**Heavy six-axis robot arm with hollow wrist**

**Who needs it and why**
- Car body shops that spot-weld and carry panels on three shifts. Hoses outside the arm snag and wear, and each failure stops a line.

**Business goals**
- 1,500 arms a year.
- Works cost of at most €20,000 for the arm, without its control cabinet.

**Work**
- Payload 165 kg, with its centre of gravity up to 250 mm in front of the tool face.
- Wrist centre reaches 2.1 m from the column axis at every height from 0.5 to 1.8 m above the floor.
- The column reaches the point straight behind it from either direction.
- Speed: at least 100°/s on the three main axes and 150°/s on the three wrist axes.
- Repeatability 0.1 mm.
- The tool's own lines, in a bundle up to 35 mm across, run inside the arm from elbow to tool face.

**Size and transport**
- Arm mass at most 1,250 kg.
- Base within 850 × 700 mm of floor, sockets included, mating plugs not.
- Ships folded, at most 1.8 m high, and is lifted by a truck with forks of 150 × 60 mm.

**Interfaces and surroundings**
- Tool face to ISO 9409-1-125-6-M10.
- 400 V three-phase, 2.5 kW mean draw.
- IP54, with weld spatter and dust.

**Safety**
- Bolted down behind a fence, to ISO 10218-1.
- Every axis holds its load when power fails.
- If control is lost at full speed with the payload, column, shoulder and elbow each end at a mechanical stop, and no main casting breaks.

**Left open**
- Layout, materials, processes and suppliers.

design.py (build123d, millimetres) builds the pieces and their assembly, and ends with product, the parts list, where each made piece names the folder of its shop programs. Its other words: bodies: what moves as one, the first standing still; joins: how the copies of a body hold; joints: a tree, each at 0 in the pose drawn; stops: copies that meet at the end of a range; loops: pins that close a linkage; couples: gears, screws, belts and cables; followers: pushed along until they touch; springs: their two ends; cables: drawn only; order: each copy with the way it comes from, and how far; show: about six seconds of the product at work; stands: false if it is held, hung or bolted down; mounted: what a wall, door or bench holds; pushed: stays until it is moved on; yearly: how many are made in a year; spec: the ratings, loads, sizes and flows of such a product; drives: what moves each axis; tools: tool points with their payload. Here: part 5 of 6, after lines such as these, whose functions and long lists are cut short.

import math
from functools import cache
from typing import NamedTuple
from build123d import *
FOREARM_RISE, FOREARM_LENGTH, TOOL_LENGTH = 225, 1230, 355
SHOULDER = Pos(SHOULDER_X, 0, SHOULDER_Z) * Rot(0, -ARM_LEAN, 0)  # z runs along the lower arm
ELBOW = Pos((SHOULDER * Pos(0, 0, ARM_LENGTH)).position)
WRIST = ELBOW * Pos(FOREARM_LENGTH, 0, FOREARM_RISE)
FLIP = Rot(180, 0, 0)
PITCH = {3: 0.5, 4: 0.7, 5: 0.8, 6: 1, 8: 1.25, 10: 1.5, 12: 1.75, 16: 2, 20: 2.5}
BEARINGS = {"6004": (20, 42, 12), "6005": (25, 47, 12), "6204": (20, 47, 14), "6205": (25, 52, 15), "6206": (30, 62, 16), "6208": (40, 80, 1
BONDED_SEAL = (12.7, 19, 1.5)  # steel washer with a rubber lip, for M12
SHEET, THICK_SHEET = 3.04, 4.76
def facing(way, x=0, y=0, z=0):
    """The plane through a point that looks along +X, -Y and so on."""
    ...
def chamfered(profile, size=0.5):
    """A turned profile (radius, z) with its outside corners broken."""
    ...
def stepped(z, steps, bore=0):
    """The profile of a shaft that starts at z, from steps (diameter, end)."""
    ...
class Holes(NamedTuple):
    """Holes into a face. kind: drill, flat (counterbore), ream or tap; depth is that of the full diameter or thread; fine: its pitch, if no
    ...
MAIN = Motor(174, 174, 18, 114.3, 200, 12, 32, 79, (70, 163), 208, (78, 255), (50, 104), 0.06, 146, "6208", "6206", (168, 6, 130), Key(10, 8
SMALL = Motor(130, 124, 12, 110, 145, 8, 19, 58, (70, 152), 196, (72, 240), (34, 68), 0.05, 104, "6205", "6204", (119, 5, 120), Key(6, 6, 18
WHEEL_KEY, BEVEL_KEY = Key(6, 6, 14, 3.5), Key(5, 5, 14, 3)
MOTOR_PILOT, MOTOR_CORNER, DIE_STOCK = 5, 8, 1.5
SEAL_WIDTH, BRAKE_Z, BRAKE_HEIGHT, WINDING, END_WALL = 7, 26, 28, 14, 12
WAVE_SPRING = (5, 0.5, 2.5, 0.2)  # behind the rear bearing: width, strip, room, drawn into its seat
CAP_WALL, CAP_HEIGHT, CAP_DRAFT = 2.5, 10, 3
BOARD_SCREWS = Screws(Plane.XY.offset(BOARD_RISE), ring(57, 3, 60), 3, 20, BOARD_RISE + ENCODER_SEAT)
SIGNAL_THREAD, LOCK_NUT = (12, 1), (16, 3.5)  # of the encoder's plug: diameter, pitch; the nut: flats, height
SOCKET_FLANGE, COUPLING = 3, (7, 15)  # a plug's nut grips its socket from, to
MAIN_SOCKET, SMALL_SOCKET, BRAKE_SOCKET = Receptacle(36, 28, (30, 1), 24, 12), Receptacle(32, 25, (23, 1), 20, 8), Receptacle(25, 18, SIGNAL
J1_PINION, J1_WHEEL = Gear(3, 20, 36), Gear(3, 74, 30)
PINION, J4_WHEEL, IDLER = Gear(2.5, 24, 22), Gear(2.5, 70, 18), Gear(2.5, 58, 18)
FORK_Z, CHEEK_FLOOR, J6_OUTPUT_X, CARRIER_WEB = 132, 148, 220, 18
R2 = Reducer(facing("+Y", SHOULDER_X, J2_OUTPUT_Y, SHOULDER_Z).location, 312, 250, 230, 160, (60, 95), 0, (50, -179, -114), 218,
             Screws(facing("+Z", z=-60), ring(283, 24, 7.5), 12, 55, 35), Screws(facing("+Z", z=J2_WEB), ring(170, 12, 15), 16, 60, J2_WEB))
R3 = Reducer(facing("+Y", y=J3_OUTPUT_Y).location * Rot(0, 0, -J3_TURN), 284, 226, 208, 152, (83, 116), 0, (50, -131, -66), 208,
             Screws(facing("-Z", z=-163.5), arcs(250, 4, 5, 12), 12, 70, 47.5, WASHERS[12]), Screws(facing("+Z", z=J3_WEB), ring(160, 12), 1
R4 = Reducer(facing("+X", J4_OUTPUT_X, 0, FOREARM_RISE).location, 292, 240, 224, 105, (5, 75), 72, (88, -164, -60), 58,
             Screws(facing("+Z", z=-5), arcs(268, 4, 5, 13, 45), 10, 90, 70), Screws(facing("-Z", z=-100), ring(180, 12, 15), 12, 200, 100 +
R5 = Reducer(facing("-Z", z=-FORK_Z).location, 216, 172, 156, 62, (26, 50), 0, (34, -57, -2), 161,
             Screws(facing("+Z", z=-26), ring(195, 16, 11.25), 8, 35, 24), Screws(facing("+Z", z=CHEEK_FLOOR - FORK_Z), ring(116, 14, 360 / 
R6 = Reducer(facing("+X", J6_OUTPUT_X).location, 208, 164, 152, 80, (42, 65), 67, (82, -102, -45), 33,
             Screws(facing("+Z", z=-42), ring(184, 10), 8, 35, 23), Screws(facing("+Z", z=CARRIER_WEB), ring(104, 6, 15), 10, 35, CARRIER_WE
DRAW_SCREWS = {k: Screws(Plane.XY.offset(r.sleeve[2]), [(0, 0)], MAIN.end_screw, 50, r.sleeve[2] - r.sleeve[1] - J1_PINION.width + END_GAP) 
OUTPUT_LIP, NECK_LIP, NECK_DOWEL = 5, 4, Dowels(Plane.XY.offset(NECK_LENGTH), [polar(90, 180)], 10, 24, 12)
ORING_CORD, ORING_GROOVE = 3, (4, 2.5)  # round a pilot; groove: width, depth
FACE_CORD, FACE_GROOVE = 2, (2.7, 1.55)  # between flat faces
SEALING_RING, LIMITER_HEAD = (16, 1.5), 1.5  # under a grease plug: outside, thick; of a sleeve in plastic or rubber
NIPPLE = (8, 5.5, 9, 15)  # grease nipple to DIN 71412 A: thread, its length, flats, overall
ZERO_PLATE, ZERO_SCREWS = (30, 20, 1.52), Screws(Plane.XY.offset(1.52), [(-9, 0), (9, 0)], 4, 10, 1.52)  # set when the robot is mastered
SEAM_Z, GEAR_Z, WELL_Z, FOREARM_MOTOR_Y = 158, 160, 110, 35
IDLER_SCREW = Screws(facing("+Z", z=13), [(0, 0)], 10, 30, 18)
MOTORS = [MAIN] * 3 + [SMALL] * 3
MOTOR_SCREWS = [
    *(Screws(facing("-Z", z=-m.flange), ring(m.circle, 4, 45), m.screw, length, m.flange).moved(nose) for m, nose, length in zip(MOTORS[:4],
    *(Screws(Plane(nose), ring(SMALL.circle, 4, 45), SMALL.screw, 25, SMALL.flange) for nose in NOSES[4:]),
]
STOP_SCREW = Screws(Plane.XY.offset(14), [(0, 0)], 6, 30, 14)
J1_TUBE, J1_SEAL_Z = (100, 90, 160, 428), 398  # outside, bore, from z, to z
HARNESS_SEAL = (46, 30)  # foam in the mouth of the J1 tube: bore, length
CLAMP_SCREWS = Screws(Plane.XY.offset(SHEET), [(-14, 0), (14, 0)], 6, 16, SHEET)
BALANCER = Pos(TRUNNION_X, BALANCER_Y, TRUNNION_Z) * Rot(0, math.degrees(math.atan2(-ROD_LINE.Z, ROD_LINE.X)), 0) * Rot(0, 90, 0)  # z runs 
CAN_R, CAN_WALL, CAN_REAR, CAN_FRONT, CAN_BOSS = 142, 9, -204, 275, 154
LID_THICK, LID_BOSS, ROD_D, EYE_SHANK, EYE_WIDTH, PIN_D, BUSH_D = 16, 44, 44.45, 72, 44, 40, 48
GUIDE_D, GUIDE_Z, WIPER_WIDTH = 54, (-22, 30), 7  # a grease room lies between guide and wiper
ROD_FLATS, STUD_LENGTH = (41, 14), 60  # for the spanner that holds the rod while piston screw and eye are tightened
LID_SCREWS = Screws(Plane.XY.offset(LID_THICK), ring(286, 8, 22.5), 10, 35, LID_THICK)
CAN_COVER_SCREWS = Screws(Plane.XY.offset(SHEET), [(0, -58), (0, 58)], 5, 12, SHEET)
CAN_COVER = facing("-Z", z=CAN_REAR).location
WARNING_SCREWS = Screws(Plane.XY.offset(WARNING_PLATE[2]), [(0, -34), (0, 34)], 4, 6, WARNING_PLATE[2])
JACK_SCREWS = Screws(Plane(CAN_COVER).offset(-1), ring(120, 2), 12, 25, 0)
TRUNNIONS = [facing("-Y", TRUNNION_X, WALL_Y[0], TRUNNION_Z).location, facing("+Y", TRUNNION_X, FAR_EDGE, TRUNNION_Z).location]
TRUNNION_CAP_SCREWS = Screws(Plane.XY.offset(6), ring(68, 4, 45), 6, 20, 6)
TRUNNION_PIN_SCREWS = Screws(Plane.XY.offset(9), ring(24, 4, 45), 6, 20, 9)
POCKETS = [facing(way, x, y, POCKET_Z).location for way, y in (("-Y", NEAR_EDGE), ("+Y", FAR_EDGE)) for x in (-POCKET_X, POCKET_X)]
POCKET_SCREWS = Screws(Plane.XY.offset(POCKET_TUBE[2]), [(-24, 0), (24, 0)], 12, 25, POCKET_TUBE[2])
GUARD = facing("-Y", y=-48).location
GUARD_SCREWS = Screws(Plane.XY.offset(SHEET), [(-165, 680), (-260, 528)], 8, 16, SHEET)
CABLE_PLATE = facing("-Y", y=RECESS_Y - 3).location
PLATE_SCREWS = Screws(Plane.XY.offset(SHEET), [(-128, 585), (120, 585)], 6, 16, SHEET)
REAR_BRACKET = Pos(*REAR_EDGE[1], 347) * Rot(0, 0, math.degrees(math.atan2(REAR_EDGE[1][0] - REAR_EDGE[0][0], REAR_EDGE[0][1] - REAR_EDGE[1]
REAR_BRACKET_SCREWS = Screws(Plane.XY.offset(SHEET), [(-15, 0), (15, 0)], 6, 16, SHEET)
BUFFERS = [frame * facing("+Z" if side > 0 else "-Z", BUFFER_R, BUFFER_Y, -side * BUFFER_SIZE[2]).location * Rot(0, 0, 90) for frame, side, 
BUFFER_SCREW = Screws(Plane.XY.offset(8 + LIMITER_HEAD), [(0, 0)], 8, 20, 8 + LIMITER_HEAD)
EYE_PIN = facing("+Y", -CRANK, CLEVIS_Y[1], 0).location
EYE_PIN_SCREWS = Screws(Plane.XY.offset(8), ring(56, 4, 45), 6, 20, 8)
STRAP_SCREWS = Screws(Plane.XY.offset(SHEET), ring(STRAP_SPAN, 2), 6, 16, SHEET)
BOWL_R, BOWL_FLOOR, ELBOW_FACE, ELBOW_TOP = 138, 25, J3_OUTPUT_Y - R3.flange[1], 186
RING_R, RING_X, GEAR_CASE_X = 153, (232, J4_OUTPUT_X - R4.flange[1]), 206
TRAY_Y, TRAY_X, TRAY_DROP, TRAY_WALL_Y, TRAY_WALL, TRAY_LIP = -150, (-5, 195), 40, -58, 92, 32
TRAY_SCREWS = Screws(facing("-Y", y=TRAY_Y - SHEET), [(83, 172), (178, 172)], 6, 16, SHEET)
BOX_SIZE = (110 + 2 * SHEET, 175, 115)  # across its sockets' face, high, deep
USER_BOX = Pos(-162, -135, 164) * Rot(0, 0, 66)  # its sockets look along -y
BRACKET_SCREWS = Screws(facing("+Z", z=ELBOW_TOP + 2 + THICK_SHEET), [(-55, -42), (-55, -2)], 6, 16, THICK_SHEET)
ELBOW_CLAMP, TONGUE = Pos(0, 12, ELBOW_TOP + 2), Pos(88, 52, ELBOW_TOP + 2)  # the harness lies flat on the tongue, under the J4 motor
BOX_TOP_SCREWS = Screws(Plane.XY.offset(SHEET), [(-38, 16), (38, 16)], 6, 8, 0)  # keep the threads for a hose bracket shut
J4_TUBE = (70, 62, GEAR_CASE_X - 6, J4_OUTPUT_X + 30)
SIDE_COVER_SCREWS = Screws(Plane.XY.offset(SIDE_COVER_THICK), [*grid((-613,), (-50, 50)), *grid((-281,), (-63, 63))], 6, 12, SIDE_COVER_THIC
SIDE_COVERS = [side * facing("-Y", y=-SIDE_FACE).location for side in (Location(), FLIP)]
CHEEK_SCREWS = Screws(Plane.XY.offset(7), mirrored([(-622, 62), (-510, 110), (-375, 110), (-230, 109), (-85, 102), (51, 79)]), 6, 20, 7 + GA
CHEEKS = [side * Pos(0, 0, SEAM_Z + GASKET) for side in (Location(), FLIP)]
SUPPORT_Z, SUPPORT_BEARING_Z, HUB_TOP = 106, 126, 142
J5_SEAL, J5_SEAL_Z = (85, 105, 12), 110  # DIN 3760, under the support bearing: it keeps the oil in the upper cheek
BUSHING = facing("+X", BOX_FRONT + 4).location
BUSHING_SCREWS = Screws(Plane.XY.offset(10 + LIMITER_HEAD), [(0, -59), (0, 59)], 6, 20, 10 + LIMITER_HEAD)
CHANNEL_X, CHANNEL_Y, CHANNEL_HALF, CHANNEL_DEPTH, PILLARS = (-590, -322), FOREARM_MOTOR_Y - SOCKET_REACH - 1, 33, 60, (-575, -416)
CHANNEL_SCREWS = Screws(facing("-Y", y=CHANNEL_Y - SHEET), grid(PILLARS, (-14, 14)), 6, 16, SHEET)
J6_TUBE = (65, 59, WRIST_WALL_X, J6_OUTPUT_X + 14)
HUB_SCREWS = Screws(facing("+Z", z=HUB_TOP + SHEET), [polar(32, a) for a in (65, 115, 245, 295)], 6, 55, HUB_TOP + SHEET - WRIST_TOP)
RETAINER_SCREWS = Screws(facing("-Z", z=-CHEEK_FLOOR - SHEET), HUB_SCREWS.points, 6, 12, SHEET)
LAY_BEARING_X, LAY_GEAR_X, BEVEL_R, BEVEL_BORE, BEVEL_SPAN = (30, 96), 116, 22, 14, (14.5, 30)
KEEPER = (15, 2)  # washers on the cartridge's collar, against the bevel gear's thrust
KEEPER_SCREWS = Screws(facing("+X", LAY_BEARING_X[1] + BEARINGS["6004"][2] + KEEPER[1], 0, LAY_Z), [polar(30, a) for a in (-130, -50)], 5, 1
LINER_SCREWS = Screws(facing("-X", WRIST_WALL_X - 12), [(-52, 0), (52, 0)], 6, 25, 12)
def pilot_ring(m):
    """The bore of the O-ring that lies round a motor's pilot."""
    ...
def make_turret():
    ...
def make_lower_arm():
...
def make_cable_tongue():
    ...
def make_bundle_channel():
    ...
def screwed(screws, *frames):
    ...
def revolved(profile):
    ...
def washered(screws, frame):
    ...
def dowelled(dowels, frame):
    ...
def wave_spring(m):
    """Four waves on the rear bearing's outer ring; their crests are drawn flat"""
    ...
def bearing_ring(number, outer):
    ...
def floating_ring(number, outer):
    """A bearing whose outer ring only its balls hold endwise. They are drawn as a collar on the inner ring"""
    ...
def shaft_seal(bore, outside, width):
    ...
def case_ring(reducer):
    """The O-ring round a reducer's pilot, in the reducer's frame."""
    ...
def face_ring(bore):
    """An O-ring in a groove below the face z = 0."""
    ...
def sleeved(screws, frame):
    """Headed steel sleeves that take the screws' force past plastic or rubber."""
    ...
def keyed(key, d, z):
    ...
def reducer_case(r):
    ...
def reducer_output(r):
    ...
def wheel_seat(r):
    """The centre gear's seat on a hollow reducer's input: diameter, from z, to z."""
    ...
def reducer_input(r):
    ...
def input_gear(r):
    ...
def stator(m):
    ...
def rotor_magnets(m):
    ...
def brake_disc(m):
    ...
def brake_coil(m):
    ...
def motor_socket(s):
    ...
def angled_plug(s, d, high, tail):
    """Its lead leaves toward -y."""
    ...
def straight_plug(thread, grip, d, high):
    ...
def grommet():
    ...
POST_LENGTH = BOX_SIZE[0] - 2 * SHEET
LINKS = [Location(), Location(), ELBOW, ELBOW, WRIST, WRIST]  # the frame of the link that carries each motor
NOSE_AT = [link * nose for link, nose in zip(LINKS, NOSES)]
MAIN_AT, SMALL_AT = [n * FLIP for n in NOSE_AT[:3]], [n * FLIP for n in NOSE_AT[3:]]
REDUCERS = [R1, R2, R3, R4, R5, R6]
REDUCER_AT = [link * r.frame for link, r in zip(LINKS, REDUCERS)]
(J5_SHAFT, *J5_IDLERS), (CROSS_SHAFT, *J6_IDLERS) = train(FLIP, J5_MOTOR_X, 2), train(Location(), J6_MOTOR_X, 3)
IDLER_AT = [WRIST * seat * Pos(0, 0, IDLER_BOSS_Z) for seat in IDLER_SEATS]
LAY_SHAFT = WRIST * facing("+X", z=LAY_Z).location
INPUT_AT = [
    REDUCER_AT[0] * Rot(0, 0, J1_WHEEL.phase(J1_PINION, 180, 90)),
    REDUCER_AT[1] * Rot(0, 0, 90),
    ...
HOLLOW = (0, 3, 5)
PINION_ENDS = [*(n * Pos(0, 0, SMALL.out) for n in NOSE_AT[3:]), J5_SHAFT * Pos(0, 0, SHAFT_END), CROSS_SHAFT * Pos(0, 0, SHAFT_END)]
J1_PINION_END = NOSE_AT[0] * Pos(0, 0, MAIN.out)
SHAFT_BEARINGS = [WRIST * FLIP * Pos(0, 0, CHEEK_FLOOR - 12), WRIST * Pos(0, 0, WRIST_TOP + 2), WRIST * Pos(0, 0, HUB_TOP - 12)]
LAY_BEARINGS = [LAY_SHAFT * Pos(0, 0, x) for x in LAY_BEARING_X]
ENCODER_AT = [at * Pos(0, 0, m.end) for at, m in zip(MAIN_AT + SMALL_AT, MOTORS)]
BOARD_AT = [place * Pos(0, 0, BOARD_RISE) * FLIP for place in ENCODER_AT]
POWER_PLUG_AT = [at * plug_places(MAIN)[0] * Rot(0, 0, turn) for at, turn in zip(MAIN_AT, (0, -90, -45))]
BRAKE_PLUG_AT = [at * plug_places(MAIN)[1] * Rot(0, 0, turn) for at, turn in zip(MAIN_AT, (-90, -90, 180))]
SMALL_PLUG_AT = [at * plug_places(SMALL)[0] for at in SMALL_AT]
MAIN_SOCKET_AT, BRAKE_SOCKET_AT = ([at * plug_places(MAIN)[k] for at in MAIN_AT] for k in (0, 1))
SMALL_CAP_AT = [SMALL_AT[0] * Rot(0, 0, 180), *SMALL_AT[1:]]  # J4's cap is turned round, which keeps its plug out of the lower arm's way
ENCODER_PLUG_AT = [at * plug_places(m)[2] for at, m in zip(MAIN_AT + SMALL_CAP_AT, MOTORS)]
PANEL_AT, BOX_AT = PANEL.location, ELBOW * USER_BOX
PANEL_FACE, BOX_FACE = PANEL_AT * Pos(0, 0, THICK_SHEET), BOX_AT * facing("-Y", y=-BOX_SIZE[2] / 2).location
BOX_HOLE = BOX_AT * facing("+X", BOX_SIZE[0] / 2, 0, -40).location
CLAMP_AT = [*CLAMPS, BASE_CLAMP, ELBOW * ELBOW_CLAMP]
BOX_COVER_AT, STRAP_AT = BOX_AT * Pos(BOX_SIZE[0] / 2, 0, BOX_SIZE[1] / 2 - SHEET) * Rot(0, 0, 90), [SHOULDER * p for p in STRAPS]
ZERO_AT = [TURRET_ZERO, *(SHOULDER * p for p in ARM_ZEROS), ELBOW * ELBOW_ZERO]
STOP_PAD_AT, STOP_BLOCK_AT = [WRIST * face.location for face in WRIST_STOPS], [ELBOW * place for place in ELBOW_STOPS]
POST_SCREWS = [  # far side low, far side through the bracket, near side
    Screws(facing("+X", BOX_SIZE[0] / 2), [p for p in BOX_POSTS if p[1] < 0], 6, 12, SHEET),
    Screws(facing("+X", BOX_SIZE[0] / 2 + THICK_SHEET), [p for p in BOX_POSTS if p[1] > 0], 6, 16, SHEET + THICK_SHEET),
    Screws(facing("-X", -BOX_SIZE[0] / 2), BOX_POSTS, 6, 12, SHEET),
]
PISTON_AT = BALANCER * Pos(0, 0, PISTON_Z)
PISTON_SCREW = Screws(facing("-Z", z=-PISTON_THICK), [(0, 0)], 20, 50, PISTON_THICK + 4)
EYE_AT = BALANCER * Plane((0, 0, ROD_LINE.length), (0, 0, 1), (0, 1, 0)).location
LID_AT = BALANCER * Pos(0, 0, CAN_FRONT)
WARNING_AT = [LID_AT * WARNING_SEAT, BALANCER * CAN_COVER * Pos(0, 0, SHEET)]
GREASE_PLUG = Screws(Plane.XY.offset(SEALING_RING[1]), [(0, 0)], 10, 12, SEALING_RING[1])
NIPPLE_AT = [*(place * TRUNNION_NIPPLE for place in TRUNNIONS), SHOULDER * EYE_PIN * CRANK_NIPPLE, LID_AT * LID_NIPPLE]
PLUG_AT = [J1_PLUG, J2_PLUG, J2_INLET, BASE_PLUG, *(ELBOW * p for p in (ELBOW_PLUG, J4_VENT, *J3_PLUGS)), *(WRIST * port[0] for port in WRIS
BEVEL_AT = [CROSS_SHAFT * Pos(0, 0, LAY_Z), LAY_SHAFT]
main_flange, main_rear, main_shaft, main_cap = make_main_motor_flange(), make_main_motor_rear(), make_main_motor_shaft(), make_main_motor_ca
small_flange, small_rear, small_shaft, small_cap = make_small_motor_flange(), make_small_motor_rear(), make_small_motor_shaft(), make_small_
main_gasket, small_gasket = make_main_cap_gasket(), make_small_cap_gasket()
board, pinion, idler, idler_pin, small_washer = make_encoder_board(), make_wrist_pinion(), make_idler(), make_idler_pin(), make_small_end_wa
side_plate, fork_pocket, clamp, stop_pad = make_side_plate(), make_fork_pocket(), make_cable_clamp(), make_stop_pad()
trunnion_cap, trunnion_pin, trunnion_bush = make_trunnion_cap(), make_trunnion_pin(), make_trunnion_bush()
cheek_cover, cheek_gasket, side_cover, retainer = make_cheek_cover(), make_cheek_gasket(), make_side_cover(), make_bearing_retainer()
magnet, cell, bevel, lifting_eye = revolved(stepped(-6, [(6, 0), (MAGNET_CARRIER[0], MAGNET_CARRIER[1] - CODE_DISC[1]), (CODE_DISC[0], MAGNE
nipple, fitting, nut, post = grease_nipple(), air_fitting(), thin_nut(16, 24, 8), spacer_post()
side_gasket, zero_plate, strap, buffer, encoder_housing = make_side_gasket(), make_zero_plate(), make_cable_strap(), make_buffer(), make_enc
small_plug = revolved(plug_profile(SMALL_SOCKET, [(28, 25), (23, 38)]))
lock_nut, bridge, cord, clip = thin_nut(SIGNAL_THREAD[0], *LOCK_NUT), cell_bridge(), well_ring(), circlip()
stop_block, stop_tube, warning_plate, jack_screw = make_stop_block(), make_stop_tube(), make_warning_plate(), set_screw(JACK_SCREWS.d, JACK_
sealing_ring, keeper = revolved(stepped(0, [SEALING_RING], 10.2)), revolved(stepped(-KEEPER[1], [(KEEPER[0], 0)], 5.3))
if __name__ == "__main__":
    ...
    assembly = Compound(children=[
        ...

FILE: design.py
        Pos(0, 0, J1_TUBE[3]) * revolved(stepped(-HARNESS_SEAL[1], [(J1_TUBE[1], 0)], HARNESS_SEAL[0])),  # Harness seal-1
        Pos(0, 0, J1_SEAL_Z + 12) * FLIP * shaft_seal(J1_TUBE[0], 120, 12),  # J1 tube seal-1
        J1_PINION_END * Pos(0, 0, -J1_PINION.width) * make_j1_pinion(),  # J1 pinion-1
        J1_PINION_END * make_main_end_washer(),  # Main end washer-1
        *screwed(end_screw(MAIN), J1_PINION_END),  # Main end screw
        Location() * make_turret(),  # Turret-1
        *[place * fork_pocket for place in POCKETS],  # Fork pocket
        *screwed(POCKET_SCREWS, *POCKETS),  # Fork pocket screw
        CABLE_PLATE * make_cable_plate(),  # Cable plate-1
        *screwed(PLATE_SCREWS, CABLE_PLATE),  # Cable plate screw
        GUARD * make_cable_guard(),  # Cable guard-1
        *screwed(GUARD_SCREWS, GUARD),  # Cable guard screw
        REAR_BRACKET * make_rear_bracket(),  # Rear bracket-1
        *screwed(REAR_BRACKET_SCREWS, REAR_BRACKET),  # Rear bracket screw
        *[place * clamp for place in CLAMP_AT],  # Cable clamp
        *screwed(CLAMP_SCREWS, *CLAMP_AT),  # Cable clamp screw
        *[place * sealing_ring for place in PLUG_AT],  # Sealing ring
        *screwed(GREASE_PLUG, *PLUG_AT),  # Grease plug

        REDUCER_AT[1] * reducer_case(R2),  # J2 reducer case-1
        REDUCER_AT[1] * reducer_output(R2),  # J2 reducer output-1
        INPUT_AT[1] * input_gear(R2),  # J2 reducer input-1
        *[screw for k, screws in DRAW_SCREWS.items() for screw in screwed(screws, INPUT_AT[k])],  # Draw screw
        REDUCER_AT[1] * case_ring(R2),  # J2 O-ring-1
        *screwed(R2.case_screws, REDUCER_AT[1]),  # J2 case screw
        *screwed(R2.output_screws, REDUCER_AT[1]),  # J2 output screw
        SHOULDER * make_lower_arm(),  # Lower arm-1
        *[place * strap for place in STRAP_AT],  # Cable strap
        *screwed(STRAP_SCREWS, *STRAP_AT),  # Cable strap screw
        *[place * buffer for place in BUFFERS],  # Buffer
        *[sleeve for place in BUFFERS for sleeve in sleeved(BUFFER_SCREW, place)],  # Buffer sleeve
        *screwed(BUFFER_SCREW, *BUFFERS),  # Buffer screw

        BALANCER * make_balancer_can(),  # Balancer can-1
        LID_AT * make_balancer_lid(),  # Balancer lid-1
        *screwed(LID_SCREWS, LID_AT),  # Balancer lid screw
        LID_AT * make_rod_guide(),  # Rod guide-1
        LID_AT * Pos(0, 0, LID_BOSS) * FLIP * shaft_seal(ROD_D, GUIDE_D, WIPER_WIDTH),  # Rod wiper-1
        *[place * nipple for place in NIPPLE_AT],  # Grease nipple
        *[place * jack_screw for place in JACK_SCREWS.places(BALANCER)],  # Jack screw
        BALANCER * CAN_COVER * make_balancer_cover(),  # Balancer cover-1
        *screwed(CAN_COVER_SCREWS, BALANCER * CAN_COVER),  # Balancer cover screw
        *[place * warning_plate for place in WARNING_AT],  # Warning plate
        *screwed(WARNING_SCREWS, *WARNING_AT),  # Warning plate screw
        PISTON_AT * make_outer_spring(),  # Outer spring-1
        PISTON_AT * make_inner_spring(),  # Inner spring-1
        PISTON_AT * make_core_spring(),  # Core spring-1
        PISTON_AT * make_piston(),  # Piston-1
        *screwed(PISTON_SCREW, PISTON_AT),  # Piston screw
        PISTON_AT * Pos(0, 0, 4) * make_balancer_rod(),  # Balancer rod-1
        PISTON_AT * Pos(0, 0, 4 + ROD_LENGTH + STUD_LENGTH / 2) * revolved(chamfered(stepped(-STUD_LENGTH, [(20, 0)]))),  # Eye stud-1
        EYE_AT * make_rod_eye(),  # Rod eye-1
        EYE_AT * make_eye_bush(),  # Eye bush-1
        SHOULDER * EYE_PIN * make_crank_pin(),  # Crank pin-1
        *screwed(EYE_PIN_SCREWS, SHOULDER * EYE_PIN),  # Crank pin screw
        *[BALANCER * facing(way).offset(CAN_BOSS).location * trunnion_bush for way in ("-Y", "+Y")],  # Trunnion bush
        *[place * trunnion_pin for place in TRUNNIONS],  # Trunnion pin
        *[place * trunnion_cap for place in TRUNNIONS],  # Trunnion cap
        *screwed(TRUNNION_PIN_SCREWS, *TRUNNIONS),  # Trunnion pin screw
        *screwed(TRUNNION_CAP_SCREWS, *TRUNNIONS),  # Trunnion cap screw

        REDUCER_AT[2] * reducer_case(R3),  # J3 reducer case-1
        REDUCER_AT[2] * reducer_output(R3),  # J3 reducer output-1
        INPUT_AT[2] * input_gear(R3),  # J3 reducer input-1
        REDUCER_AT[2] * case_ring(R3),  # J3 O-ring-1
        *screwed(R3.case_screws, REDUCER_AT[2]),  # J3 case screw
        *washered(R3.case_screws, REDUCER_AT[2]),  # J3 case washer
        *screwed(R3.output_screws, REDUCER_AT[2]),  # J3 output screw
        ELBOW * make_elbow_housing(),  # Elbow housing-1
        ELBOW * facing("-Y", 0, TRAY_Y, ELBOW_TOP + SHEET).location * make_elbow_tray(),  # Elbow tray-1
        *screwed(TRAY_SCREWS, ELBOW),  # Tray screw
        ELBOW * TONGUE * make_cable_tongue(),  # Cable tongue-1
        *screwed(CLAMP_SCREWS, ELBOW * TONGUE),  # Cable tongue screw
        BOX_AT * Pos(BOX_SIZE[0] / 2, 0, ELBOW_TOP + 2 - USER_BOX.position.Z) * Rot(0, 0, 90) * make_box_bracket(),  # Box bracket-1
        *screwed(BRACKET_SCREWS, ELBOW),  # Bracket screw
        BOX_FACE * Pos(0, 0, -SHEET) * Rot(0, 0, -90) * make_box_body(),  # Box body-1
        *screwed(BOX_EARTH_SCREW, BOX_FACE),  # Box earth screw
        BOX_HOLE * grommet(),  # Grommet-1
        BOX_COVER_AT * make_box_cover(),  # Box cover-1
        *screwed(BOX_TOP_SCREWS, BOX_COVER_AT),  # Box top screw
        *[BOX_AT * facing("+X", -POST_LENGTH / 2, y, z).location * post for y, z in BOX_POSTS],  # Box post
        *screwed(POST_SCREWS[0], BOX_AT) + screwed(POST_SCREWS[2], BOX_AT),  # Box screw
        *screwed(POST_SCREWS[1], BOX_AT),  # Box mounting screw

        REDUCER_AT[3] * reducer_case(R4),  # J4 reducer case-1
        REDUCER_AT[3] * reducer_output(R4),  # J4 reducer output-1
        INPUT_AT[3] * reducer_input(R4),  # J4 reducer input-1
        REDUCER_AT[3] * case_ring(R4),  # J4 O-ring-1
        REDUCER_AT[3] * face_ring(R4.face_ring),  # J4 face O-ring-1
        *screwed(R4.case_screws, REDUCER_AT[3]),  # J4 case screw
        *screwed(R4.output_screws, REDUCER_AT[3]),  # J4 output screw
        *washered(R4.output_screws, REDUCER_AT[3]),  # J4 output washer
        *dowelled(R4.dowels, REDUCER_AT[3]) + dowelled(NECK_DOWEL, REDUCER_AT[3]),  # J4 dowel
        INPUT_AT[3] * Pos(0, 0, wheel_seat(R4)[1]) * make_j4_centre_gear(),  # J4 centre gear-1
        ELBOW * facing("+X", z=FOREARM_RISE).location * make_j4_cable_tube(),  # J4 cable tube-1
        ELBOW * facing("+X", GEAR_CASE_X + 5, 0, FOREARM_RISE).location * shaft_seal(J4_TUBE[0], 85, 8),  # J4 tube seal-1
        REDUCER_AT[3] * make_neck(),  # Neck-1
        WRIST * make_forearm(),  # Forearm-1
        *[WRIST * place * cheek_gasket for place in (Pos(0, 0, SEAM_Z), FLIP * Pos(0, 0, SEAM_Z))],  # Cheek gasket
        *[WRIST * place * cheek_cover for place in CHEEKS],  # Cheek cover
        *screwed(CHEEK_SCREWS, *(WRIST * place for place in CHEEKS)),  # Cheek cover screw
        *[WRIST * place * side_cover for place in SIDE_COVERS],  # Side cover
        *screwed(SIDE_COVER_SCREWS, *(WRIST * place for place in SIDE_COVERS)),  # Side cover screw
        WRIST * BUSHING * make_fork_bushing(),  # Fork bushing-1
        *sleeved(BUSHING_SCREWS, WRIST * BUSHING),  # Bushing sleeve
        *screwed(BUSHING_SCREWS, WRIST * BUSHING),  # Bushing screw

        WRIST * Pos(0, CHANNEL_Y - CHANNEL_DEPTH, -CHANNEL_HALF) * make_bundle_channel(),  # Bundle channel-1
        *screwed(CHANNEL_SCREWS, WRIST),  # Channel screw
        *[place * stop_pad for place in STOP_PAD_AT],  # Stop pad
        *[place * Pos(0, 0, GEAR_Z) * idler for place in J5_IDLERS + J6_IDLERS],  # Idler
        *[place * Pos(0, 0, GEAR_Z + CIRCLIP_Z) * clip for place in J5_IDLERS + J6_IDLERS],  # Idler circlip
        *[place * bearing_ring("6205", False) for place in IDLER_AT],  # Idler bearing inner
        *[place * bearing_ring("6205", True) for place in IDLER_AT],  # Idler bearing outer
        *[place * idler_pin for place in IDLER_AT],  # Idler pin
        *screwed(IDLER_SCREW, *IDLER_AT),  # Idler screw
        *[end * Pos(0, 0, -PINION.width) * pinion for end in PINION_ENDS],  # Wrist pinion
        *[end * keyed(SMALL.key, SMALL.shaft, -PINION.width / 2) for end in PINION_ENDS] + [J5_SHAFT * keyed(SMALL.key, SMALL.shaft, J5_KEY_Z)],  # Small key
        *[end * small_washer for end in PINION_ENDS],  # Small end washer
        *screwed(end_screw(SMALL), *PINION_ENDS),  # Small end screw
        J5_SHAFT * make_j5_input_shaft(),  # J5 input shaft-1
        CROSS_SHAFT * make_cross_shaft(),  # Cross shaft-1
        *[place * bearing_ring("6005", False) for place in SHAFT_BEARINGS],  # Shaft bearing inner
        *[place * bearing_ring("6005", True) for place in SHAFT_BEARINGS],  # Shaft bearing outer

        REDUCER_AT[4] * reducer_case(R5),  # J5 reducer case-1
        REDUCER_AT[4] * reducer_output(R5),  # J5 reducer output-1
        INPUT_AT[4] * reducer_input(R5),  # J5 reducer input-1
        REDUCER_AT[4] * case_ring(R5),  # J5 O-ring-1
        REDUCER_AT[4] * face_ring(R5.face_ring),  # J5 face O-ring-1
        *screwed(R5.case_screws, REDUCER_AT[4]),  # J5 case screw
        *screwed(R5.output_screws, REDUCER_AT[4]),  # J5 output screw
        *washered(R5.output_screws, REDUCER_AT[4]),  # J5 output washer
        *dowelled(R5.dowels, REDUCER_AT[4]),  # J5 dowel
        WRIST * make_wrist_body(),  # Wrist body-1
        WRIST * make_wrist_liner(),  # Wrist liner-1
        *screwed(LINER_SCREWS, WRIST),  # Liner screw
        WRIST * make_support_hub(),  # Support hub-1
        WRIST * Pos(0, 0, J5_SEAL_Z) * shaft_seal(*J5_SEAL),  # J5 hub seal-1
        *[WRIST * place * retainer for place in (Pos(0, 0, HUB_TOP), FLIP * Pos(0, 0, CHEEK_FLOOR))],  # Bearing retainer
        *screwed(HUB_SCREWS, WRIST),  # Hub screw
        *screwed(RETAINER_SCREWS, WRIST),  # Retainer screw
        WRIST * Pos(0, 0, SUPPORT_BEARING_Z) * floating_ring("61916", False),  # Support bearing inner-1
        WRIST * Pos(0, 0, SUPPORT_BEARING_Z) * floating_ring("61916", True),  # Support bearing outer-1
        *[place * bevel for place in BEVEL_AT],  # Bevel gear
        *[place * keyed(BEVEL_KEY, BEVEL_BORE, BEVEL_KEY_Z) for place in BEVEL_AT],  # Bevel key
        LAY_SHAFT * make_lay_shaft(),  # Lay shaft-1
        LAY_SHAFT * make_lay_spacer(),  # Lay spacer-1
        LAY_SHAFT * make_lay_cartridge(),  # Lay cartridge-1
        *[place * keeper for place in KEEPER_SCREWS.places(WRIST)],  # Keeper washer
        *screwed(KEEPER_SCREWS, WRIST),  # Keeper screw
        *[place * bearing_ring("6004", False) for place in LAY_BEARINGS],  # Lay bearing inner
        *[place * bearing_ring("6004", True) for place in LAY_BEARINGS],  # Lay bearing outer

        REDUCER_AT[5] * reducer_case(R6),  # J6 reducer case-1
        REDUCER_AT[5] * reducer_output(R6),  # J6 reducer output-1
        INPUT_AT[5] * reducer_input(R6),  # J6 reducer input-1
        REDUCER_AT[5] * face_ring(R6.face_ring),  # J6 face O-ring-1
        *screwed(R6.case_screws, REDUCER_AT[5]),  # J6 case screw
        *screwed(R6.output_screws, REDUCER_AT[5]),  # J6 output screw
        *dowelled(R6.dowels, REDUCER_AT[5]),  # J6 dowel
        INPUT_AT[5] * Pos(0, 0, wheel_seat(R6)[1]) * make_j6_centre_gear(),  # J6 centre gear-1
        WRIST * facing("+X").location * make_j6_cable_tube(),  # J6 cable tube-1
        REDUCER_AT[5] * Pos(0, 0, 9) * FLIP * shaft_seal(J6_TUBE[0], 80, 8),  # J6 tube seal-1
        REDUCER_AT[5] * make_tool_carrier(),  # Tool carrier-1

        *[at * main_flange for at in MAIN_AT],  # Main motor flange
        *[at * stator(MAIN) for at in MAIN_AT],  # Main stator
        *[at * main_rear for at in MAIN_AT],  # Main motor rear
        *[at * Pos(0, 0, MAIN.end) * main_gasket for at in MAIN_AT],  # Main cap gasket
        *[at * main_cap for at in MAIN_AT],  # Main motor cap
        *[at * main_shaft for at in MAIN_AT],  # Main motor shaft
        *[at * rotor_magnets(MAIN) for at in MAIN_AT],  # Main rotor
        *[at * brake_coil(MAIN) for at in MAIN_AT],  # Main brake coil
        *[at * brake_disc(MAIN) for at in MAIN_AT],  # Main brake disc
        *[at * Pos(0, 0, front_bearing_z(MAIN)) * bearing_ring(MAIN.front, False) for at in MAIN_AT],  # Main front bearing inner
        *[at * Pos(0, 0, front_bearing_z(MAIN)) * bearing_ring(MAIN.front, True) for at in MAIN_AT],  # Main front bearing outer
        *[at * Pos(0, 0, rear_bearing_z(MAIN)) * floating_ring(MAIN.rear, False) for at in MAIN_AT],  # Main rear bearing inner
        *[at * Pos(0, 0, rear_bearing_z(MAIN)) * floating_ring(MAIN.rear, True) for at in MAIN_AT],  # Main rear bearing outer
        *[at * Pos(0, 0, MAIN.end - END_WALL - WAVE_SPRING[2]) * wave_spring(MAIN) for at in MAIN_AT],  # Main wave spring
        *[at * FLIP * Pos(0, 0, MOTOR_PILOT - SEAL_WIDTH) * shaft_seal(*seal_size(MAIN), SEAL_WIDTH) for at in MAIN_AT],  # Main shaft seal
        *[at * keyed(MAIN.key, MAIN.shaft, key_z(MAIN)) for at in MAIN_AT],  # Main key
        *[at * face_ring(pilot_ring(MAIN)) for at in MAIN_AT],  # Main motor O-ring
        *screwed(tie_rods(MAIN), *MAIN_AT),  # Main tie rod
        *[s for link, screws in zip(LINKS[:3], MOTOR_SCREWS) for s in screwed(screws, link)],  # Main motor screw
        *[place * motor_socket(MAIN_SOCKET) for place in MAIN_SOCKET_AT],  # Main motor socket
        *[place * motor_socket(BRAKE_SOCKET) for place in BRAKE_SOCKET_AT],  # Brake socket
        *screwed(BRAKE_SOCKET.screws, *BRAKE_SOCKET_AT),  # Brake socket screw
        *[place * angled_plug(MAIN_SOCKET, 36, 46, 90) for place in POWER_PLUG_AT],  # Main power plug
        *[place * angled_plug(BRAKE_SOCKET, 20, 26, 40) for place in BRAKE_PLUG_AT],  # Brake plug
        *[at * small_flange for at in SMALL_AT],  # Small motor flange
        *[at * stator(SMALL) for at in SMALL_AT],  # Small stator
        *[at * small_rear for at in SMALL_AT],  # Small motor rear
        *[at * Pos(0, 0, SMALL.end) * small_gasket for at in SMALL_AT],  # Small cap gasket
        *[at * small_cap for at in SMALL_CAP_AT],  # Small motor cap
        *[at * small_shaft for at in SMALL_AT],  # Small motor shaft
        *[at * rotor_magnets(SMALL) for at in SMALL_AT],  # Small rotor
        *[at * brake_coil(SMALL) for at in SMALL_AT],  # Small brake coil
        *[at * brake_disc(SMALL) for at in SMALL_AT],  # Small brake disc
        *[at * Pos(0, 0, front_bearing_z(SMALL)) * bearing_ring(SMALL.front, False) for at in SMALL_AT],  # Small front bearing inner
        *[at * Pos(0, 0, front_bearing_z(SMALL)) * bearing_ring(SMALL.front, True) for at in SMALL_AT],  # Small front bearing outer
        *[at * Pos(0, 0, rear_bearing_z(SMALL)) * floating_ring(SMALL.rear, False) for at in SMALL_AT],  # Small rear bearing inner
        *[at * Pos(0, 0, rear_bearing_z(SMALL)) * floating_ring(SMALL.rear, True) for at in SMALL_AT],  # Small rear bearing outer
        *[at * Pos(0, 0, SMALL.end - END_WALL - WAVE_SPRING[2]) * wave_spring(SMALL) for at in SMALL_AT],  # Small wave spring
        *[at * FLIP * Pos(0, 0, MOTOR_PILOT - SEAL_WIDTH) * shaft_seal(*seal_size(SMALL), SEAL_WIDTH) for at in SMALL_AT],  # Small shaft seal
        SMALL_AT[0] * face_ring(pilot_ring(SMALL)),  # Small motor O-ring-1
        *[at * Pos(0, 0, SMALL.flange + FACE_GROOVE[1] / 2) * cord for at in SMALL_AT[1:]],  # Well O-ring
        *screwed(tie_rods(SMALL), *SMALL_AT),  # Small tie rod
        *[s for link, screws in zip(LINKS[3:], MOTOR_SCREWS[3:]) for s in screwed(screws, link)],  # Small motor screw
        *[place * motor_socket(SMALL_SOCKET) for place in SMALL_PLUG_AT],  # Small motor socket
        *[place * small_plug for place in SMALL_PLUG_AT],  # Small power plug
        *screwed(MAIN_SOCKET.screws, *MAIN_SOCKET_AT) + screwed(SMALL_SOCKET.screws, *SMALL_PLUG_AT),  # Motor socket screw
        *screwed(brake_screws(MAIN), *MAIN_AT) + screwed(brake_screws(SMALL), *SMALL_AT),  # Brake screw
        *screwed(cap_screws(MAIN), *MAIN_AT) + screwed(cap_screws(SMALL), *SMALL_AT),  # Cap screw
        *screwed(dome_screws(MAIN), *MAIN_AT) + screwed(dome_screws(SMALL), *SMALL_AT),  # Dome screw
        *[place * encoder_housing for place in ENCODER_AT],  # Encoder housing
        *[at * Pos(0, 0, magnet_z(m)) * magnet for at, m in zip(MAIN_AT + SMALL_AT, MOTORS)],  # Encoder magnet
        *[place * board for place in BOARD_AT],  # Encoder board
        *screwed(BOARD_SCREWS, *ENCODER_AT),  # Board screw
        *[place * straight_plug(SIGNAL_THREAD[0], 7, 15, 24) for place in ENCODER_PLUG_AT],  # Encoder plug
        *[place * Pos(0, 0, -CAP_WALL) * FLIP * lock_nut for place in ENCODER_PLUG_AT],  # Encoder plug nut
    ])


# ================================================================ product
YELLOW, BLACK, RED = "#f5d000 paint", "#1c1c1e paint", "#d8202c plastic"
IRON, ALLOY, SHEET_STEEL, GEAR_STEEL, SHAFT_STEEL = "ductile iron", "aluminium A356", "mild steel S235", "case-hardening steel 16MnCr5", "alloy steel 42CrMo4"
MADE = {
    (IRON, BLACK): ["Base", "Tool carrier", "Stop dog"],
    (IRON, YELLOW): ["Turret", "Lower arm", "Wrist body", "Balancer can", "Balancer lid", "Rod eye"],
    (ALLOY, YELLOW): ["Elbow housing", "Forearm", "Cheek cover"],
    (ALLOY, BLACK): ["Wrist liner", "Main motor flange", "Main motor rear", "Small motor flange", "Small motor rear"],
    (SHEET_STEEL, BLACK): ["Main panel", "User panel", "Side plate", "Balancer cover", "Cable plate", "Cable guard", "Elbow tray", "Box body", "Box cover", "Box bracket", "Cable clamp",
                           "Rear bracket", "Cable strap", "Cable tongue", "Bundle channel"],
    ("structural steel S355", BLACK): ["Fork pocket"],
    (SHEET_STEEL, "blackened steel"): ["Bearing retainer"],
    ("stainless steel 304", "stainless steel"): ["Mark plate", "Zero plate", "Warning plate"],
    ("aluminium 6061-T6", "aluminium"): ["Encoder housing"],
    ("aluminium 5052-H32", YELLOW): ["Side cover"],
    (GEAR_STEEL, "steel"): ["J1 pinion", "Wrist pinion", "J1 centre gear", "J4 centre gear", "J6 centre gear", "Idler", "Lay shaft"],
    (SHAFT_STEEL, "steel"): ["Main motor shaft", "Small motor shaft", "Cross shaft", "J5 input shaft"],
    (SHAFT_STEEL, "blackened steel"): ["Trunnion pin", "Crank pin", "Idler pin", "Stop lug"],
    ("steel C45", "blackened steel"): ["Neck", "Support hub", "Lay spacer", "Lay cartridge", "Trunnion cap", "Piston", "Main end washer", "Small end washer", "J1 cable tube", "J4 cable tube", "J6 cable tube"],
    ("hardened shaft steel", "chrome"): ["Balancer rod"],
    ("spring steel", BLACK): ["Outer spring", "Inner spring", "Core spring"],
    ("phosphor bronze", "phosphor bronze"): ["Trunnion bush", "Eye bush", "Rod guide"],
    ("acetal (POM)", "black plastic"): ["Fork bushing"],
    ("PC-ABS V0", RED): ["Main motor cap", "Small motor cap"],
    ("ABS", "black plastic"): ["Battery lid"],
    ("rubber NBR", "black rubber"): ["Cheek gasket", "Buffer", "Stop pad"],
    ("FR4", "green plastic"): ["Encoder board"],
    ("rubber EPDM", "black rubber"): ["Main cap gasket", "Small cap gasket", "Panel gasket", "Side gasket"],
    ("aluminium 1050-H14", "aluminium"): ["Stop block"],
    ("structural steel S355", "blackened steel"): ["Stop tube", "Dog keeper"],
}
pieces = {name: {"folder": name.lower().replace(" ", "_"), "material": material, "finish": finish} for (material, finish), names in MADE.items() for name in names}
bodies, joins = {"base": []}, []


def xyz(v):
    return [round(c, 4) for c in v]


def at(frame, x=0, y=0, z=0):
    return xyz((frame * Pos(x, y, z)).position)


def way(frame, x=0, y=0, z=1):
    return xyz((frame * Pos(x, y, z)).position - frame.position)


def threads(holes):
    """The tapped holes of a bought part."""
    return [{"male": False, "d": h.d, "pitch": h.fine or PITCH[h.d], "from": at(h.face.location, x, y), "to": at(h.face.location, x, y, -h.depth)} for h in holes for x, y in h.points]


def stud(length, d, fine=0):
    return [{"male": True, "d": d, "pitch": fine or PITCH[d], "from": [0, 0, 0], "to": [0, 0, -length]}]


def buy(name, what, material=None, finish=None, grams=None, threads=None):
    pieces[name] = {key: value for key, value in dict(bought=what, material=material, finish=finish, grams=grams, threads=threads).items() if value}


def buy_bearing(name, number, grams=None, seals=""):
    """The motors' are sealed on both sides (2RS). The others are open, and run in their gear rooms' oil."""
    size = "x".join(map(str, BEARINGS[number]))
    for part, share in (("inner", 0.35), ("outer", 0.65)):
        buy(f"{name} {part}", *((f"deep groove ball bearing {number}{seals} {size}", "bearing steel 100Cr6", "steel", round(grams * share)) if grams else (f"BEARING {number}",)))


# A reducer bears 2.5 times its rated torque in starts and stops, to which the controller holds its motor, and 5 times in an emergency stop.
# Rating and mass go with the width of its discs and pins, and so with its length.
REDUCER_RATED, STARTS = (3900, 5200, 4850, 1200, 1200, 620), 2.5
for k, (reducer, grams, rated, tilting) in enumerate(zip(REDUCERS, (82000, 55500, 50000, 24000, 11000, 10000), REDUCER_RATED, (24000, 11000, 7000, 5000, 3400, 1700)), 1):
    title = f"{'hollow ' * bool(reducer.bore)}cycloidal reducer {reducer.d} mm, ratio {reducer.ratio}, {rated} N m rated, with seal and main bearings for {tilting} N m" + ", and loose input gear" * (k - 1 in DRAW_SCREWS)
    buy(f"J{k} reducer case", title, "steel", "#18181a paint", round(0.4 * grams), threads([reducer.case_screws.tapped()] * (reducer is R3)))
    buy(f"J{k} reducer output", title, "steel", "blackened steel", round(0.57 * grams), threads([reducer.output_screws.tapped()] * (reducer is not R4)))
    buy(f"J{k} reducer input", title, "steel", "steel", 520 if k - 1 in DRAW_SCREWS else round((0.03 if reducer.bore else 0.016) * grams))
    if reducer is not R6:
        buy(f"J{k} O-ring", f"ORING {reducer.body - 2 * ORING_GROOVE[1]:g}x{ORING_CORD}")
    if reducer.face_ring:
        buy(f"J{k} face O-ring", f"ORING {reducer.face_ring}x{FACE_CORD}")
    if (pins := reducer.dowels) and pins.pull:
        buy(f"J{k} dowel", f"pull dowel ISO 8735 A {pins.d}x{pins.length}, hardened, with M{pins.pull[0]} thread", "steel", "steel", 15, threads(pins.pull_thread()))
    elif pins:
        buy(f"J{k} dowel", f"ISO2338 {pins.d}x{pins.length}")
TORQUES = {"Main": (30, 75), "Small": (9.5, 30)}  # rated, peak; N m
for size, m, power, supply, hold, grams in (("Main", MAIN, 5.5, "4000 rpm, 400 V 20 A", 42, (11000, 4700, 2300, 370, 200)), ("Small", SMALL, 2, "5000 rpm, 400 V 7.5 A", 12, (4600, 1600, 1100, 130, 105))):
    rating = "{} kW, {} N m rated, {} peak, {}, with PTC thermistor".format(power, *TORQUES[size], supply)
    buy(f"{size} motor O-ring", f"ORING {pilot_ring(m)}x{FACE_CORD}")
    buy(f"{size} stator", f"frameless servo motor {m.body} mm, {rating}", "steel", BLACK, grams[0])
    buy(f"{size} rotor", f"frameless servo motor {m.body} mm, {rating}", "steel", "steel", grams[1])
    buy(f"{size} brake coil", f"spring-applied brake {hold} N m, 24 V 24 W", "steel", "zinc steel", round(0.85 * grams[2]))
    buy(f"{size} brake disc", f"spring-applied brake {hold} N m, 24 V 24 W", "steel", "steel", round(0.15 * grams[2]))
    buy_bearing(f"{size} front bearing", m.front, grams[3], "-2RS")
    buy_bearing(f"{size} rear bearing", m.rear, grams[4], "-2RS")
    buy(f"{size} shaft seal", "radial shaft seal DIN 3760 {}x{}x7".format(*seal_size(m)), "rubber FKM", "black rubber", 10)
    buy(f"{size} key", "parallel key DIN 6885 A {}x{}x{}".format(*m.key[:3]), "steel C45", "steel")
    buy(f"{size} wave spring", f"wave spring washer for a {BEARINGS[m.rear][1]} mm bearing, strip {WAVE_SPRING[1]}, 4.5 free, {6 * BEARINGS[m.rear][0]} N at {WAVE_SPRING[2]}", "spring steel", "blackened steel")
    pieces[f"{size} wave spring"]["flexible"] = True
buy_bearing("Idler bearing", "6205")
buy("Idler circlip", "internal circlip DIN 472 {}x{}".format(*CIRCLIP), "spring steel", "blackened steel", 8)
pieces["Idler circlip"]["flexible"] = True
buy_bearing("Shaft bearing", "6005")
buy_bearing("Lay bearing", "6004")
buy_bearing("Support bearing", "61916", 380)
for name, key in (("Centre gear key", WHEEL_KEY), ("Bevel key", BEVEL_KEY)):
    buy(name, "parallel key DIN 6885 A {}x{}x{}".format(*key[:3]), "steel C45", "steel")
buy("Bevel gear", "Zerol bevel gearbox set 1:1, module 2, 22 teeth, case-hardened and ground", "steel", "steel", 100)  # a matched pair of gears without a case
buy("J3 case washer", "ISO7089 M12", finish="blackened steel")
buy("J5 output washer", "ISO7089 M10", finish="blackened steel")
buy("J4 output washer", "bonded seal washer M12, {}x{}x{}".format(*BONDED_SEAL), "steel", "zinc steel")
buy("Grease nipple", "grease nipple DIN 71412 A M8x1.25", "steel", "zinc steel", 5, stud(NIPPLE[1], NIPPLE[0]))
buy("Rod wiper", f"rod wiper seal {ROD_D}x{GUIDE_D}x{WIPER_WIDTH}", "rubber NBR", "black rubber", 8)
buy("Harness seal", f"split closed-cell foam cable bushing for a {J1_TUBE[1]} mm tube", "foam", "black rubber", 15)
buy("Keeper washer", "washer DIN 7349 M5, {}x{}".format(*KEEPER), "steel", "zinc steel")
buy("Well O-ring", f"O-ring 134x{FACE_CORD}", "rubber NBR", "black rubber")
buy("Sealing ring", "sealing ring DIN 7603 A 10x{}x{}".format(*SEALING_RING), "copper", "copper")
for name, screws in (("Buffer sleeve", BUFFER_SCREW), ("Bushing sleeve", BUSHING_SCREWS)):
    buy(name, f"headed compression limiter for M{screws.d}, {screws.grip:g} long", "steel", "zinc steel")
for name, size in (("J1", "100x120x12"), ("J4", "70x85x8"), ("J6", "65x80x8")):
    buy(f"{name} tube seal", f"radial shaft seal DIN 3760 {size}", "rubber FKM", "black rubber", 25)
buy("J5 hub seal", "radial shaft seal DIN 3760 {}x{}x{}".format(*J5_SEAL), "rubber FKM", "black rubber", 25)
buy("Eyebolt", "eyebolt DIN 580 M16", "steel", "dark grey steel", 290, stud(27, 16))
buy("Eye stud", f"stud DIN 976 M20x{STUD_LENGTH}, class 10.9", "steel", "blackened steel", 125, stud(STUD_LENGTH, 20))  # with thread locker; the eye is tightened on the rod's end to 400 N m
buy("Jack screw", f"ISO4026 M{JACK_SCREWS.d}x{JACK_SCREWS.length}", finish="blackened steel")
buy("Encoder magnet", "reflective code disc 26 mm on a brass hub with a diametric magnet 6x2.5, stem 6 mm", "brass", "brass", 9)
buy("Fitting nut", "ISO4035 M16")
buy("Air fitting", "bulkhead air fitting M16, G1/4", "brass", "brass", 70, stud(13, 16))
buy("Box post", f"hexagon spacer M6 x {POST_LENGTH:g}", "steel", "zinc steel", 65, threads([Holes("", face, [(0, 0)], 6, 16) for face in (facing("-Z"), facing("+Z", z=POST_LENGTH))]))
for socket, plug, s, kind, rating, grams in (("Main motor socket", "Main power plug", MAIN_SOCKET, "angled", "6 poles, 600 V 55 A", (60, 200)), ("Brake socket", "Brake plug", BRAKE_SOCKET, "angled", "2 poles, 4 A", (20, 35)),
                                             ("Small motor socket", "Small power plug", SMALL_SOCKET, "straight", "8 poles, 600 V 30 A", (40, 75))):
    coupling = {"d": s.thread[0], "pitch": s.thread[1], "from": [0, 0, COUPLING[0]], "to": [0, 0, COUPLING[1]]}
    buy(socket, "flanged circular socket M{}x{}, sealed, {}".format(*s.thread, rating), "zinc", "blackened steel", grams[0], [{"male": True, **coupling}])
    buy(plug, "keyed {} circular plug M{}x{}, {}".format(kind, *s.thread, rating), "zinc", "blackened steel", grams[1], [{"male": False, **coupling}])
buy("Encoder plug", "circular signal connector M12x1 with plug, 6 poles", "PA6", "black plastic", 15, stud(7, *SIGNAL_THREAD))
buy("Encoder plug nut", "connector lock nut M12x1", "brass", "brass", 3, threads([Holes("", facing("+Z", z=LOCK_NUT[1]), [(0, 0)], SIGNAL_THREAD[0], LOCK_NUT[1], "tap", SIGNAL_THREAD[1])]))
buy("Earth lug", "crimp ring terminal DIN 46234 M6, 6 mm2", "copper", "copper")
buy("Grommet", "sealing grommet for a {} mm hole, three bores of {}".format(*GROMMET), "rubber EPDM", "black rubber")
buy("Power socket", "heavy-duty connector size 24 B, modular inserts, 500 V, contacts of 70 A and 25 A, bulkhead housing", "aluminium", "light grey paint", 420)
buy("Signal socket", "heavy-duty connector size 10 B, 42 poles, 250 V 10 A, bulkhead housing", "aluminium", "light grey paint", 260)
buy("User socket", "heavy-duty connector size 10 A, 15 poles, 250 V 10 A, bulkhead housing", "aluminium", "light grey paint", 140)
buy("Battery holder", "panel battery holder with spring contacts and resettable fuse 0.5 A, for 4 D cells, 6 V", "PP", "black plastic", 110)
buy("Cell bridge", "self-adhesive battery contact plate for two D cells", "steel", "nickel steel")
buy("Cell", "alkaline cell LR20 size D, 1.5 V", "steel", "dark grey paint", 140)


# The order of assembly. Each step also says which body its copies belong to.
def copies(name, first=1, count=1):
    return [f"{name}-{first + k}" for k in range(count)]


def move(names, toward, travel):
    return {"put": names, "from": list(toward), "travel": travel} if toward else {"put": names}


def put(body, names, toward=None, travel=0):
    names = [names] if isinstance(names, str) else names
    bodies.setdefault(body, []).extend(names)
    return move(names, toward, travel)


def put_unit(parts, toward=None, travel=0):
    """The parts of one bought unit, each on its own body."""
    for name, body in parts.items():
        bodies.setdefault(body, []).append(name)
    return move(list(parts), toward, travel)


def put_bearing(name, k, inner, outer, toward, travel, shaft=None, housing=None):
    """inner, outer: bodies; shaft, housing: the copies that its rings are pressed on and in."""
    joins.extend([f"{name} {part}-{k}", seat, "press"] for part, seat in (("inner", shaft), ("outer", housing)) if seat)
    return put_unit({f"{name} inner-{k}": inner, f"{name} outer-{k}": outer}, toward, travel)


def drive_in(body, name, screws, frame=Location(), batch=0, first=None, travel=0):
    """Screws are of class 12.9, and go in with medium thread locker; the grease plugs go in dry."""
    buy(name, f"ISO4762 M{screws.d}x{screws.length}", finish="blackened steel")
    count = len(screws.points)
    return put(body, copies(name, first or batch * count + 1, count), way(frame * screws.face.location), travel or screws.length + 5)


def group(name, steps, toward, travel):
    return [{"group": name, "steps": steps}, move([f"@{name}"], toward, travel)]


def join(how, *pairs):
    joins.extend([a, b, how] for a, b in zip(pairs[::2], pairs[1::2]))


def plug_steps(body, *batches):
    return [step for k in batches for step in (put(body, f"Sealing ring-{k + 1}", way(PLUG_AT[k]), 60), drive_in(body, "Grease plug", GREASE_PLUG, PLUG_AT[k], k, travel=70))]


def clamp_steps(body, *batches, toward=None):
    return [step for k in batches for step in (put(body, f"Cable clamp-{k + 1}", toward or way(CLAMP_AT[k]), 40), drive_in(body, "Cable clamp screw", CLAMP_SCREWS, CLAMP_AT[k], k))]


def zero_steps(body, *batches):
    return [step for k in batches for step in (put(body, f"Zero plate-{k + 1}", way(ZERO_AT[k]), 15), drive_in(body, "Zero plate screw", ZERO_SCREWS, ZERO_AT[k], k))]


def stop_steps(body, *batches):
    return [step for k in batches for step in (put(body, f"Stop block-{k + 1}", way(STOP_BLOCK_AT[k]), 20), drive_in(body, "Stop block screw", STOP_SCREW, STOP_BLOCK_AT[k], k, travel=62))]


def nipple_step(body, k):
    return put(body, f"Grease nipple-{k + 1}", way(NIPPLE_AT[k]), 15)


def dowel_step(body, names, seat, frame):
    """Each dowel is pressed into one side of its joint, and slips into the other."""
    join("press", *(name for dowel in names for name in (dowel, seat)))
    return put(body, names, way(frame), 35)


def washer_steps(body, name, screws, frame, travel=0):
    """A set of screws, after their washers if they have any."""
    washers = [put(body, copies(f"{name} washer", 1, len(screws.points)), way(frame * screws.face.location), travel or screws.length)] if screws.washer else []
    return [*washers, drive_in(body, f"{name} screw", screws, frame, travel=travel)]


def plug_in(body, socket, plug, screw, s, place, n, batch, travel):
    """The leads come out of the hole, are crimped into the socket and go back in with it."""
    return [put(body, f"{socket}-{n}", way(place), travel), drive_in(body, screw, s.screws, place, batch, travel=travel), put(body, f"{plug}-{n}", way(place), travel)]


def bevel_steps(body, k, toward):
    return [put(body, f"Bevel key-{k}", way(BEVEL_AT[k - 1], 1, 0, 0), 8), put(body, f"Bevel gear-{k}", toward, 30)]


def pinion_steps(body, k, end):
    """Key, pinion, washer and screw on the end of a shaft."""
    join("press", f"Wrist pinion-{k}", [*copies("Small motor shaft", 1, 3), "J5 input shaft-1", "Cross shaft-1"][k - 1])
    return [put(body, f"Small key-{k}", way(end, 1, 0, 0), 15), put(body, f"Wrist pinion-{k}", way(end), 40), put(body, f"Small end washer-{k}", way(end), 15), drive_in(body, "Small end screw", end_screw(SMALL), end, k - 1)]


def motor_steps(k, link, travel):
    """Builds and wires motor k on the bench, and mounts it. In the forearm it is plugged in through the side window."""
    m, frame, rotor, size, n = MOTORS[k], NOSE_AT[k] * FLIP, f"J{k + 1} rotor", "Main" if k < 3 else "Small", k % 3 + 1
    rearward, forward, sideways = way(frame), way(frame, z=-1), way(frame, 1, 0, 0)
    flange, rear, shaft, cap = (f"{size} motor {part}-{n}" for part in ("flange", "rear", "shaft", "cap"))
    join("press", f"{size} rotor-{n}", shaft, f"{size} brake disc-{n}", shaft, f"{size} shaft seal-{n}", flange)
    join("glue", f"Encoder magnet-{k + 1}", shaft)
    *socket, plug = plug_in(link, f"{size} motor socket", f"{size} power plug", "Motor socket screw", socket_of(m), frame * plug_places(m)[0], n, k, 20 if k < 4 else 130)
    steps = [
        put(link, flange),
        put_bearing(f"{size} front bearing", n, rotor, link, rearward, 90, shaft, flange),
        put_unit({f"{size} brake coil-{n}": link, f"{size} brake disc-{n}": rotor}, rearward, 70),
        drive_in(link, "Brake screw", brake_screws(m), frame, k),
        *group(f"J{k + 1} shaft", [put(rotor, shaft), put(rotor, f"{size} rotor-{n}", forward, 260)], rearward, 180),
        put(link, f"{size} stator-{n}", rearward, 190),
        put_bearing(f"{size} rear bearing", n, rotor, link, rearward, 60, shaft),
        put(link, f"{size} wave spring-{n}", rearward, 30),
        put(link, rear, rearward, 80),
        drive_in(link, f"{size} tie rod", tie_rods(m), frame, n - 1),
        put(rotor, f"Encoder magnet-{k + 1}", rearward, 10),
        put(link, f"Encoder housing-{k + 1}", rearward, 20),
        put(link, f"Encoder board-{k + 1}", rearward, 10),
        drive_in(link, "Board screw", BOARD_SCREWS, ENCODER_AT[k], k),
        put(link, f"{size} cap gasket-{n}", rearward, 20),
        *group(f"J{k + 1} cap", [
            put(link, cap),
            put(link, f"Encoder plug nut-{k + 1}", way(ENCODER_PLUG_AT[k], 0, -1, 0), 60),
            put(link, f"Encoder plug-{k + 1}", way(ENCODER_PLUG_AT[k]), 15)], rearward, 40),
        drive_in(link, "Cap screw", cap_screws(m), frame, k),
        drive_in(link, "Dome screw", dome_screws(m), frame, k, travel=50),
        put(link, f"{size} shaft seal-{n}", forward, 100),
        *([*plug_in(link, "Brake socket", "Brake plug", "Brake socket screw", BRAKE_SOCKET, BRAKE_SOCKET_AT[k], n, k, 20), put(rotor, f"Main key-{n}", sideways, 15)] if m is MAIN else pinion_steps(rotor, n, PINION_ENDS[n - 1])),
        *([put(rotor, "J1 pinion-1", forward, 50), put(rotor, "Main end washer-1", forward, 15), drive_in(rotor, "Main end screw", end_screw(MAIN), J1_PINION_END)] if k == 0 else []),
        *([put(rotor, f"J{k + 1} reducer input-1", forward, 50), drive_in(rotor, "Draw screw", DRAW_SCREWS[k], INPUT_AT[k], k - 1)] if k in DRAW_SCREWS else []),
        *socket,
        *([plug, put(link, f"{size} motor O-ring-{n}", forward, 110)] if k < 4 else [{**put(link, f"Well O-ring-{k - 3}"), "in_place": "opened"}]),
    ]
    return [*group(f"J{k + 1} motor", steps, rearward if k < 4 else forward, travel), drive_in(link, f"{size} motor screw", MOTOR_SCREWS[k], LINKS[k], n - 1, travel=100 * (k >= 4)), *[plug] * (k >= 4)]

def reducer_steps(k, case, output, rotor, toward, travel, link=()):
    """Reducer k with its O-rings, dowels and, if it is hollow, its centre gear. link: steps that put its link on it on the bench."""
    name, frame = f"J{k + 1}", REDUCER_AT[k]
    steps = [put_unit({f"{name} reducer case-1": case, f"{name} reducer output-1": output, **({} if k in DRAW_SCREWS else {f"{name} reducer input-1": rotor})})]
    if REDUCERS[k] is not R6:
        steps.append({**put(case, f"{name} O-ring-1"), "in_place": "opened"})
    if REDUCERS[k].face_ring:
        steps.append(put(output, f"{name} face O-ring-1", way(frame), 100))
    if k in HOLLOW:
        steps += [dowel_step(output, copies(f"{name} dowel", 1, len(REDUCERS[k].dowels.points)), f"{name} reducer output-1", frame), *link]
        join("press", f"{name} centre gear-1", f"{name} reducer input-1")
        steps += [put(rotor, f"Centre gear key-{HOLLOW.index(k) + 1}", way(INPUT_AT[k], 1, 0, 0), 15), put(rotor, f"{name} centre gear-1", way(frame, z=-1 if k else 1), 50)]
    screws = washer_steps(case, f"{name} case", REDUCERS[k].case_screws, frame, 260 * (k == 2))
    if link:  # each arc of screws comes in from its own side, behind the link
        screws = [{"put": screws[0]["put"][5 * n: 5 * n + 5], "path": [way(frame, z=REDUCERS[k].case_screws.length + 5), way(frame, side, 0, 0)]} for n, side in enumerate((120, -120, -120, 120))]
    return [*group(f"{name} reducer", steps, toward, travel), *screws]
